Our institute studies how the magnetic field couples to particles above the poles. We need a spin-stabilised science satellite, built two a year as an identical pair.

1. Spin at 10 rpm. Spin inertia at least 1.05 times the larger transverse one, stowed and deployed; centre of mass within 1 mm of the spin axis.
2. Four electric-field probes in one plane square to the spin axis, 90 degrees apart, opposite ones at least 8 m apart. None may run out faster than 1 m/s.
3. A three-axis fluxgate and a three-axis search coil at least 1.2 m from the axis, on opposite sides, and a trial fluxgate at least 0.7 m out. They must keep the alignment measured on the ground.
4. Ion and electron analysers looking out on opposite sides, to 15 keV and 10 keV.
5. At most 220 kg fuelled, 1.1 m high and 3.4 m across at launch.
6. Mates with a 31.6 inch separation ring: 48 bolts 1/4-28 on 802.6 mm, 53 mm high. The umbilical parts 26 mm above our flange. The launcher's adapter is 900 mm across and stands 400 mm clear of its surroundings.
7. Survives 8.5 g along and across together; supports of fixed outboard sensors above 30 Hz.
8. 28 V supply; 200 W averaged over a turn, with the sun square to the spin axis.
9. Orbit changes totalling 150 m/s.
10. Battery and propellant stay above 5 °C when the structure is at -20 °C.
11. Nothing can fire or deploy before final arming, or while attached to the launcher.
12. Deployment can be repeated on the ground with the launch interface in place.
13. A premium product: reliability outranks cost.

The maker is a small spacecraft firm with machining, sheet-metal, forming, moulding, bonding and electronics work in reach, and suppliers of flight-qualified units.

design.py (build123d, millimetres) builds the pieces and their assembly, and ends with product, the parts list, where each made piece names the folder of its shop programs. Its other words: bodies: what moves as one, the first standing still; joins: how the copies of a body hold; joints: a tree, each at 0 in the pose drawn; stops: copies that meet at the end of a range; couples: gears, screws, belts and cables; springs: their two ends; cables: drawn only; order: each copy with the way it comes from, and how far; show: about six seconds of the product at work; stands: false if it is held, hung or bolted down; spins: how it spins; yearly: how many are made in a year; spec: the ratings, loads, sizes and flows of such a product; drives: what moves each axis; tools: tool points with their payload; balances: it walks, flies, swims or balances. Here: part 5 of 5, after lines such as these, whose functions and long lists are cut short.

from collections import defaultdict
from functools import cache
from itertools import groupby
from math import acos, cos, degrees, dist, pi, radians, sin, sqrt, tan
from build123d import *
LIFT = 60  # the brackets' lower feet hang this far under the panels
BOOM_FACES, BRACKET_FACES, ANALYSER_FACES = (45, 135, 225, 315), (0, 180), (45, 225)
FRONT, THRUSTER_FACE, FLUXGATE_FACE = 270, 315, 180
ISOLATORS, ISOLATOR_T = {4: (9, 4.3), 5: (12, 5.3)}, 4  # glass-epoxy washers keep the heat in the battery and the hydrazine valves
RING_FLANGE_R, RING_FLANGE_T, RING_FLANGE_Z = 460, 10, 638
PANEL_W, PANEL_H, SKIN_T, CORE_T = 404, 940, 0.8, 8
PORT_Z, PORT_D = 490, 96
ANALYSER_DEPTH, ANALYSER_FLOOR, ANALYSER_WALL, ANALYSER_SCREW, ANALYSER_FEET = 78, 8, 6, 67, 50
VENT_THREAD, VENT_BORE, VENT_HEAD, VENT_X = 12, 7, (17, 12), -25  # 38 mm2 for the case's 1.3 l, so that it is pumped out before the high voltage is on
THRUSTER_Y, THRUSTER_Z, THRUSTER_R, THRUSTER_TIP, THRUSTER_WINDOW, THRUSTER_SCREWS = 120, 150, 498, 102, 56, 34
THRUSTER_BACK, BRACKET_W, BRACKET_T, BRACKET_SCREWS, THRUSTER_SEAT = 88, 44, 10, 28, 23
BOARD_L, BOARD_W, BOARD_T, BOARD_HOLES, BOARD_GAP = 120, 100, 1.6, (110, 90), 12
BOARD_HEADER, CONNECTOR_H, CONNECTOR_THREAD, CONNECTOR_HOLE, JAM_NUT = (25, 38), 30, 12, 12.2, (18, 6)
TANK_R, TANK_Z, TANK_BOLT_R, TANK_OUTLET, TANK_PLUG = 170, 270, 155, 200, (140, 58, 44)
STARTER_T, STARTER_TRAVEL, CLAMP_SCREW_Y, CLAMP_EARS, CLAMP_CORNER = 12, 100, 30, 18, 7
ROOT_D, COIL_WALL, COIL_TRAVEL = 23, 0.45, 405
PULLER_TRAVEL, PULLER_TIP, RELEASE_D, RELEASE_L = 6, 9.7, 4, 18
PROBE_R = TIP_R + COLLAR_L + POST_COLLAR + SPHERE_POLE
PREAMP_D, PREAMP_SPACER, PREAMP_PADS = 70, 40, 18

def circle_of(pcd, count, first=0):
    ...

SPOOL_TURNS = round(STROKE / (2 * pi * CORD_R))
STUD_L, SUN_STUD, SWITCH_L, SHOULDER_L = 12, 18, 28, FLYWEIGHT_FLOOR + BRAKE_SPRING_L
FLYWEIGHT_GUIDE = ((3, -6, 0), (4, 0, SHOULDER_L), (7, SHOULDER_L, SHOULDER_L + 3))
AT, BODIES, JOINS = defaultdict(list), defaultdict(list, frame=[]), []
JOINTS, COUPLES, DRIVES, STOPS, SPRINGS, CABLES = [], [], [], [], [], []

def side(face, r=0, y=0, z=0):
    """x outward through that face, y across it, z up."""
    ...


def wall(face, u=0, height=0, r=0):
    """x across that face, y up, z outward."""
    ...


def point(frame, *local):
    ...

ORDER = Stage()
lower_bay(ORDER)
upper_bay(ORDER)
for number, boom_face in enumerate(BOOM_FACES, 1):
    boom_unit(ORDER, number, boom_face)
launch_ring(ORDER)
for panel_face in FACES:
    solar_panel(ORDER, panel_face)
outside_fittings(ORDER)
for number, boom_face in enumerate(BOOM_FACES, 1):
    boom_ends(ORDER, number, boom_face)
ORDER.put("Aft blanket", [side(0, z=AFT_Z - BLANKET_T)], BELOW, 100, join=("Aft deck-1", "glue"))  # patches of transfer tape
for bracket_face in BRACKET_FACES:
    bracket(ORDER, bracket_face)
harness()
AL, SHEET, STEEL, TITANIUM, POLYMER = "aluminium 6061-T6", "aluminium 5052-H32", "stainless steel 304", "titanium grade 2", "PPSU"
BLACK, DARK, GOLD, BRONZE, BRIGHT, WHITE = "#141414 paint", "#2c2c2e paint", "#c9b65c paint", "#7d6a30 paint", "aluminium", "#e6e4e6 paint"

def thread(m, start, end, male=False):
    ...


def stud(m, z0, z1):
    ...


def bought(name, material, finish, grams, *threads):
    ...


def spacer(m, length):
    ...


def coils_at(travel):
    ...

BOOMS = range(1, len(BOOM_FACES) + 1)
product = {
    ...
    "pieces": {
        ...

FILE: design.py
        "Bearing spacer": bought("spacer sleeve 8 x 10 x 22", STEEL, "stainless steel", 4.9),
        "Hub washer": {"bought": "ISO7089 M5", "finish": "stainless steel"},
        "Jam nut": {"bought": "ISO4035 M12x1", "finish": "stainless steel"},
        "Sphere cushion": bought("silicone washer 12.1 x 18 x 3", "silicone", "black rubber", 0.5),
        "Grommet": bought("flanged cable grommet for a 24 mm hole", "PA6", "black plastic", 0.8),
        "Harness clamp": bought("harness stand-off M5 with its cable tie", AL, "#d8d8dc plastic", 9, stud(5, 0, -8)),
        "Solder tag": bought("solder tag terminal M5", "brass C260", "brass", 0.5),
        "High-voltage supply": bought("high-voltage converter module 5 V 0.5 W, two set negative outputs to 4 kV, current limited", AL, GOLD, 35),
        "Electron supply": bought("high-voltage converter module 5 V 0.5 W, two set positive outputs to 3 kV, current limited, with a tap 100 V under the second", AL, GOLD, 35),
        "Vent plug": bought("light-tight vent plug M12x1 with a baffled passage of 7 mm", AL, BLACK, 7, stud(VENT_THREAD, 0, -ANALYSER_WALL)),
        **{f"Isolator M{m}": bought(f"insulating washer of glass-epoxy G10, {bore} x {d} x {ISOLATOR_T}", "phenolic laminate", "#9fb08a plastic", grams)
           for (m, (d, bore)), grams in zip(ISOLATORS.items(), (0.4, 0.7))},
        "Rotor washer": bought("wide washer 3.2 x 12 x 1", STEEL, "stainless steel", 0.8),
        "Flyweight guide": bought("shoulder screw 4 x 16, M3", STEEL, "stainless steel", 2.8, stud(3, 0, FLYWEIGHT_GUIDE[0][1])),
        "Board spacer": spacer(3, BOARD_GAP),
        "Probe spacer": spacer(4, PREAMP_SPACER),
        "Lead bush": bought("flush feed-through bush 4.5 x 8 x 9.6", "PA6", "black plastic", 0.4),
        "Coax bush": bought("flush feed-through bush 10 x 14 x 9.6", "PA6", "black plastic", 0.8),
        "Array terminal": bought("solar array terminal block with a blocking diode for each chain, 100 V 1 A, and a socket with its plug", "PA6", "black plastic", 18),
        "Plate gasket": bought("flat gasket ring 107 x 111 x 1", "rubber FKM", "black rubber", 1.2),
        "Hat spacer": bought("spacer sleeve 4.3 x 8 x 6", AL, BLACK, 0.6),
        "Connector": bought("miniature circular connector, 19 pins, 3 A, keyed jam-nut socket with its plug", AL, "#6b6f58 paint", 22, stud(12, 0, -CONNECTOR_THREAD)),
        "Arm plug": bought("miniature circular connector, 19 pins, 3 A, keyed jam-nut socket with its arming plug", AL, "#3f7a46 paint", 24, stud(12, 0, -CONNECTOR_THREAD)),
        "Umbilical": bought("separation connector, 15 spring-loaded pins, 3 A, no latch, parts by its own springs, spacecraft half", AL, GOLD, 25),
        "Enable plug": bought("D-sub connector, 25 pins, 7.5 A, socket with its enable plug", AL, BLACK, 25),
        "Test jack": bought("panel test jack M8", "brass C360", "#55555a paint", 4, stud(8, 0, -10)),
        "Separation switch": bought("plunger separation switch 28 V 7 A with a long bush, open while pressed", STEEL, "stainless steel", 75, stud(12, 0, RING_FLANGE_T)),
        "Battery": bought("lithium-ion battery 28 V 30 Ah with protection, thermistors, blanket, and two foil heaters 28 V 15 W with thermostats and thermal fuses", AL, "#3a3a3e paint", 7100),
        "Power unit": bought("array regulator and power distribution unit 28 V 300 W, with inhibit inputs, a ground charging input and eight switched, fused outputs, four of 3 A and four of 7.5 A", AL, GOLD, 3600),
        "Flight computer": bought("flight computer 28 V 12 W", AL, BRIGHT, 2600),
        "Radio": bought("S-band transceiver 28 V 20 W", AL, BRIGHT, 1400),
        "Gyro unit": bought("three-axis gyro and attitude magnetometer 28 V 5 W", AL, BLACK, 1500),
        "Antenna": bought("S-band helix antenna with radome and SMA socket", AL, WHITE, 110, stud(10, 0, -STUD_L)),
        "Sun sensor": bought("spinning sun sensor 5 V 0.1 W, with a locating pin and a plug", AL, BLACK, 40, stud(12, 0, -SUN_STUD)),
        "Torque rod": bought("magnetic torque rod 28 V 2 W, 15 A m2, with two opposed windings", "copper", "#1c1c1c plastic", 600),
        "Nutation damper": bought("fluid nutation damper tube", AL, BRIGHT, 350),
        "Tank": bought("hydrazine diaphragm tank 20 l, 22 bar, with fill and gas valves, pressure transducer, blanket, and two foil heaters 28 V 15 W with thermostats, "
                       "thermal fuses and thermistors, 5 kg dry, fuelled with 15.5 kg", TITANIUM, "titanium", 20500,
                       *[thread(6, (x, y, 0), (x, y, 14)) for x, y in circle_of(2 * TANK_BOLT_R, 8)]),
        "Latch valve": bought("latching isolation valve with filter, opening and closing coils 28 V 0.5 A, and two heaters 3 W with thermostats and thermal fuses", TITANIUM, "titanium", 550),
        "Thruster": bought("hydrazine thruster 1 N with solenoid valve 28 V 0.3 A, catalyst heater 4 W, and two valve heaters 2 W with thermostats and thermal fuses", TITANIUM, "#5c5a56 paint", 330),
        "Microchannel plate": bought("annular microchannel plate stack with four anodes, 112 mm", "glass", "#55504a paint", 60),
        "Purge fitting": bought("purge gas fitting M8 with filter cap", STEEL, "stainless steel", 20, stud(8, 0, -8)),
        "Ring core": bought("fluxgate ring core 25.4 mm with drive and sense windings", "copper", "#b3261e plastic", 9),
        "Wound core": bought("search coil, nickel-iron rod with sense and feedback windings", "copper", "copper", 150),
        # Screws are of non-magnetic A4 steel, and every thread is locked with compound
        **{name: {"bought": ("ISO4762 " if name.startswith("Cap") else "ISO7380 ") + name.split()[-1], "finish": "stainless steel"} for name in AT if " screw M" in name},
    },
    "bodies": BODIES,
    "joins": JOINS,
    "joints": JOINTS,
    "couples": COUPLES,
    "stops": STOPS,
    "springs": SPRINGS,
    "drives": DRIVES,
    "tools": [{"on": f"Outer hemisphere-{k}", "at": point(wall(face, 0, PORT_Z), 0, 0, PROBE_R), "payload_kg": 0} for k, face in zip(BOOMS, BOOM_FACES)],  # a boom carries only its probe
    # A cable is a screened bundle that holds its own returns; only the leads to the test jacks and the high-voltage leads, which return through the case, are single wires.
    # Array, 8 panels, each through its terminal's blocking diodes, 36 V or more, up to 3 A a panel and 7 A in all -> power unit.
    # Battery 28 V 30 Ah <-> enable plug, 10 A on four pins a pole <-> power unit: with the plug out, the battery is isolated.
    # Both separation switches -> the power unit's two inhibit inputs: while either is pressed, all its outputs are off, the radio's too.
    # Umbilical in the separation plane -> power unit, 5 A on three pins a pole: it charges the battery, reads its voltage and temperature, and wakes the craft for tests.
    # Bus 28 V (33.6 V charged), four outputs of 3 A -> flight computer, radio, instrument box, and the driver boards' logic, 0.1 A; the computer feeds gyro unit and sun sensor.
    # Four more outputs, 7.5 A on three pins a pole -> the loads of one driver board each. Each channel has a fuse of 3 A, twice its heaviest load, which opens long before these.
    # A load fires only through its board's high-side switch, which a line from the flight computer closes, and its channel's low-side switch, which the board's controller closes.
    # Driver board 1, through arm plug 1: four pin pullers, 1.25 A each, and the latch valve's two coils, 0.5 A, all in turn: 1.5 A on a charged battery.
    # Driver board 2, through arm plug 2: three thruster valves, 0.3 A each, and three catalyst heaters, 0.15 A each: 1.6 A on a charged battery.
    # The arm plugs go in last, on the launcher; with them out, the craft is charged, warmed and tested, and no valve or pin puller has a supply.
    # Driver boards 3 and 4, whose plugs keep the high-side switch closed, each have one of the two heaters of the tank, 0.55 A, of the valves and lines, 0.5 A,
    # and of the battery, 0.55 A, and one winding of each torque rod, 0.07 A: 2.2 A on a charged battery. Board 3 reads the tank's pressure and thermistors.
    # Thermostats hold 10 to 20 C; on their isolators, over a deck at -20 C, the battery needs 5 W, the latch valve 2 W and a thruster's valve 1.4 W.
    # All boards take their commands from the computer by RS-485, whose only two 120 ohm terminators sit in the plugs at the ends of the line.
    # The instrument board gives the four probes +-15 V and their bias; each fluxgate, the search coil and each analyser has a board of its own.
    "cables": CABLES,
    "order": ORDER,
    "balances": True,  # it flies free
    "stands": False,  # on the ground and on the launcher it is bolted by its ring
    "spins": {"axis": [0, 0, 1], "at": [0, 0, LIFT + PORT_Z]},
    # The booms are pushed in by hand, while a socket key winds each spool and each cable is laid on its bobbin, and latched.
    "show": [
        {"move": {**coils_at(-COIL_TRAVEL), **{f"starter {k}": -STARTER_TRAVEL for k in BOOMS}, **{f"spool {k}": 360 * SPOOL_TURNS for k in BOOMS}}, "seconds": 1.2},
        {"move": {f"release {k}": PULLER_TRAVEL for k in BOOMS}, "seconds": 0.3},
        {"move": {"spin": 90, **{f"release {k}": 0 for k in BOOMS}}, "seconds": 0.7, "steady": True},
        {"move": {"spin": 135, **{f"starter {k}": 0 for k in BOOMS}}, "seconds": 0.4, "steady": True},
        {"move": {"spin": 270, **coils_at(0), **{f"spool {k}": 0 for k in BOOMS}}, "seconds": 2.2, "steady": True},
        {"move": {"spin": 360}, "seconds": 1.5, "steady": True},
    ],
    "spec": {
        "grams": 190000, "volts": 28, "size": [None, None, LIFT + PANEL_H],
        "flows": [{"of": "hydrazine", "bar": 22, "bore": 4, "in": point(side(THRUSTER_FACE), TANK_OUTLET - 10, 0, THRUSTER_Z), "out": point(thruster, 0, 0, 10 - THRUSTER_BACK)}
                  for thruster in AT["Thruster"]],
    },
}
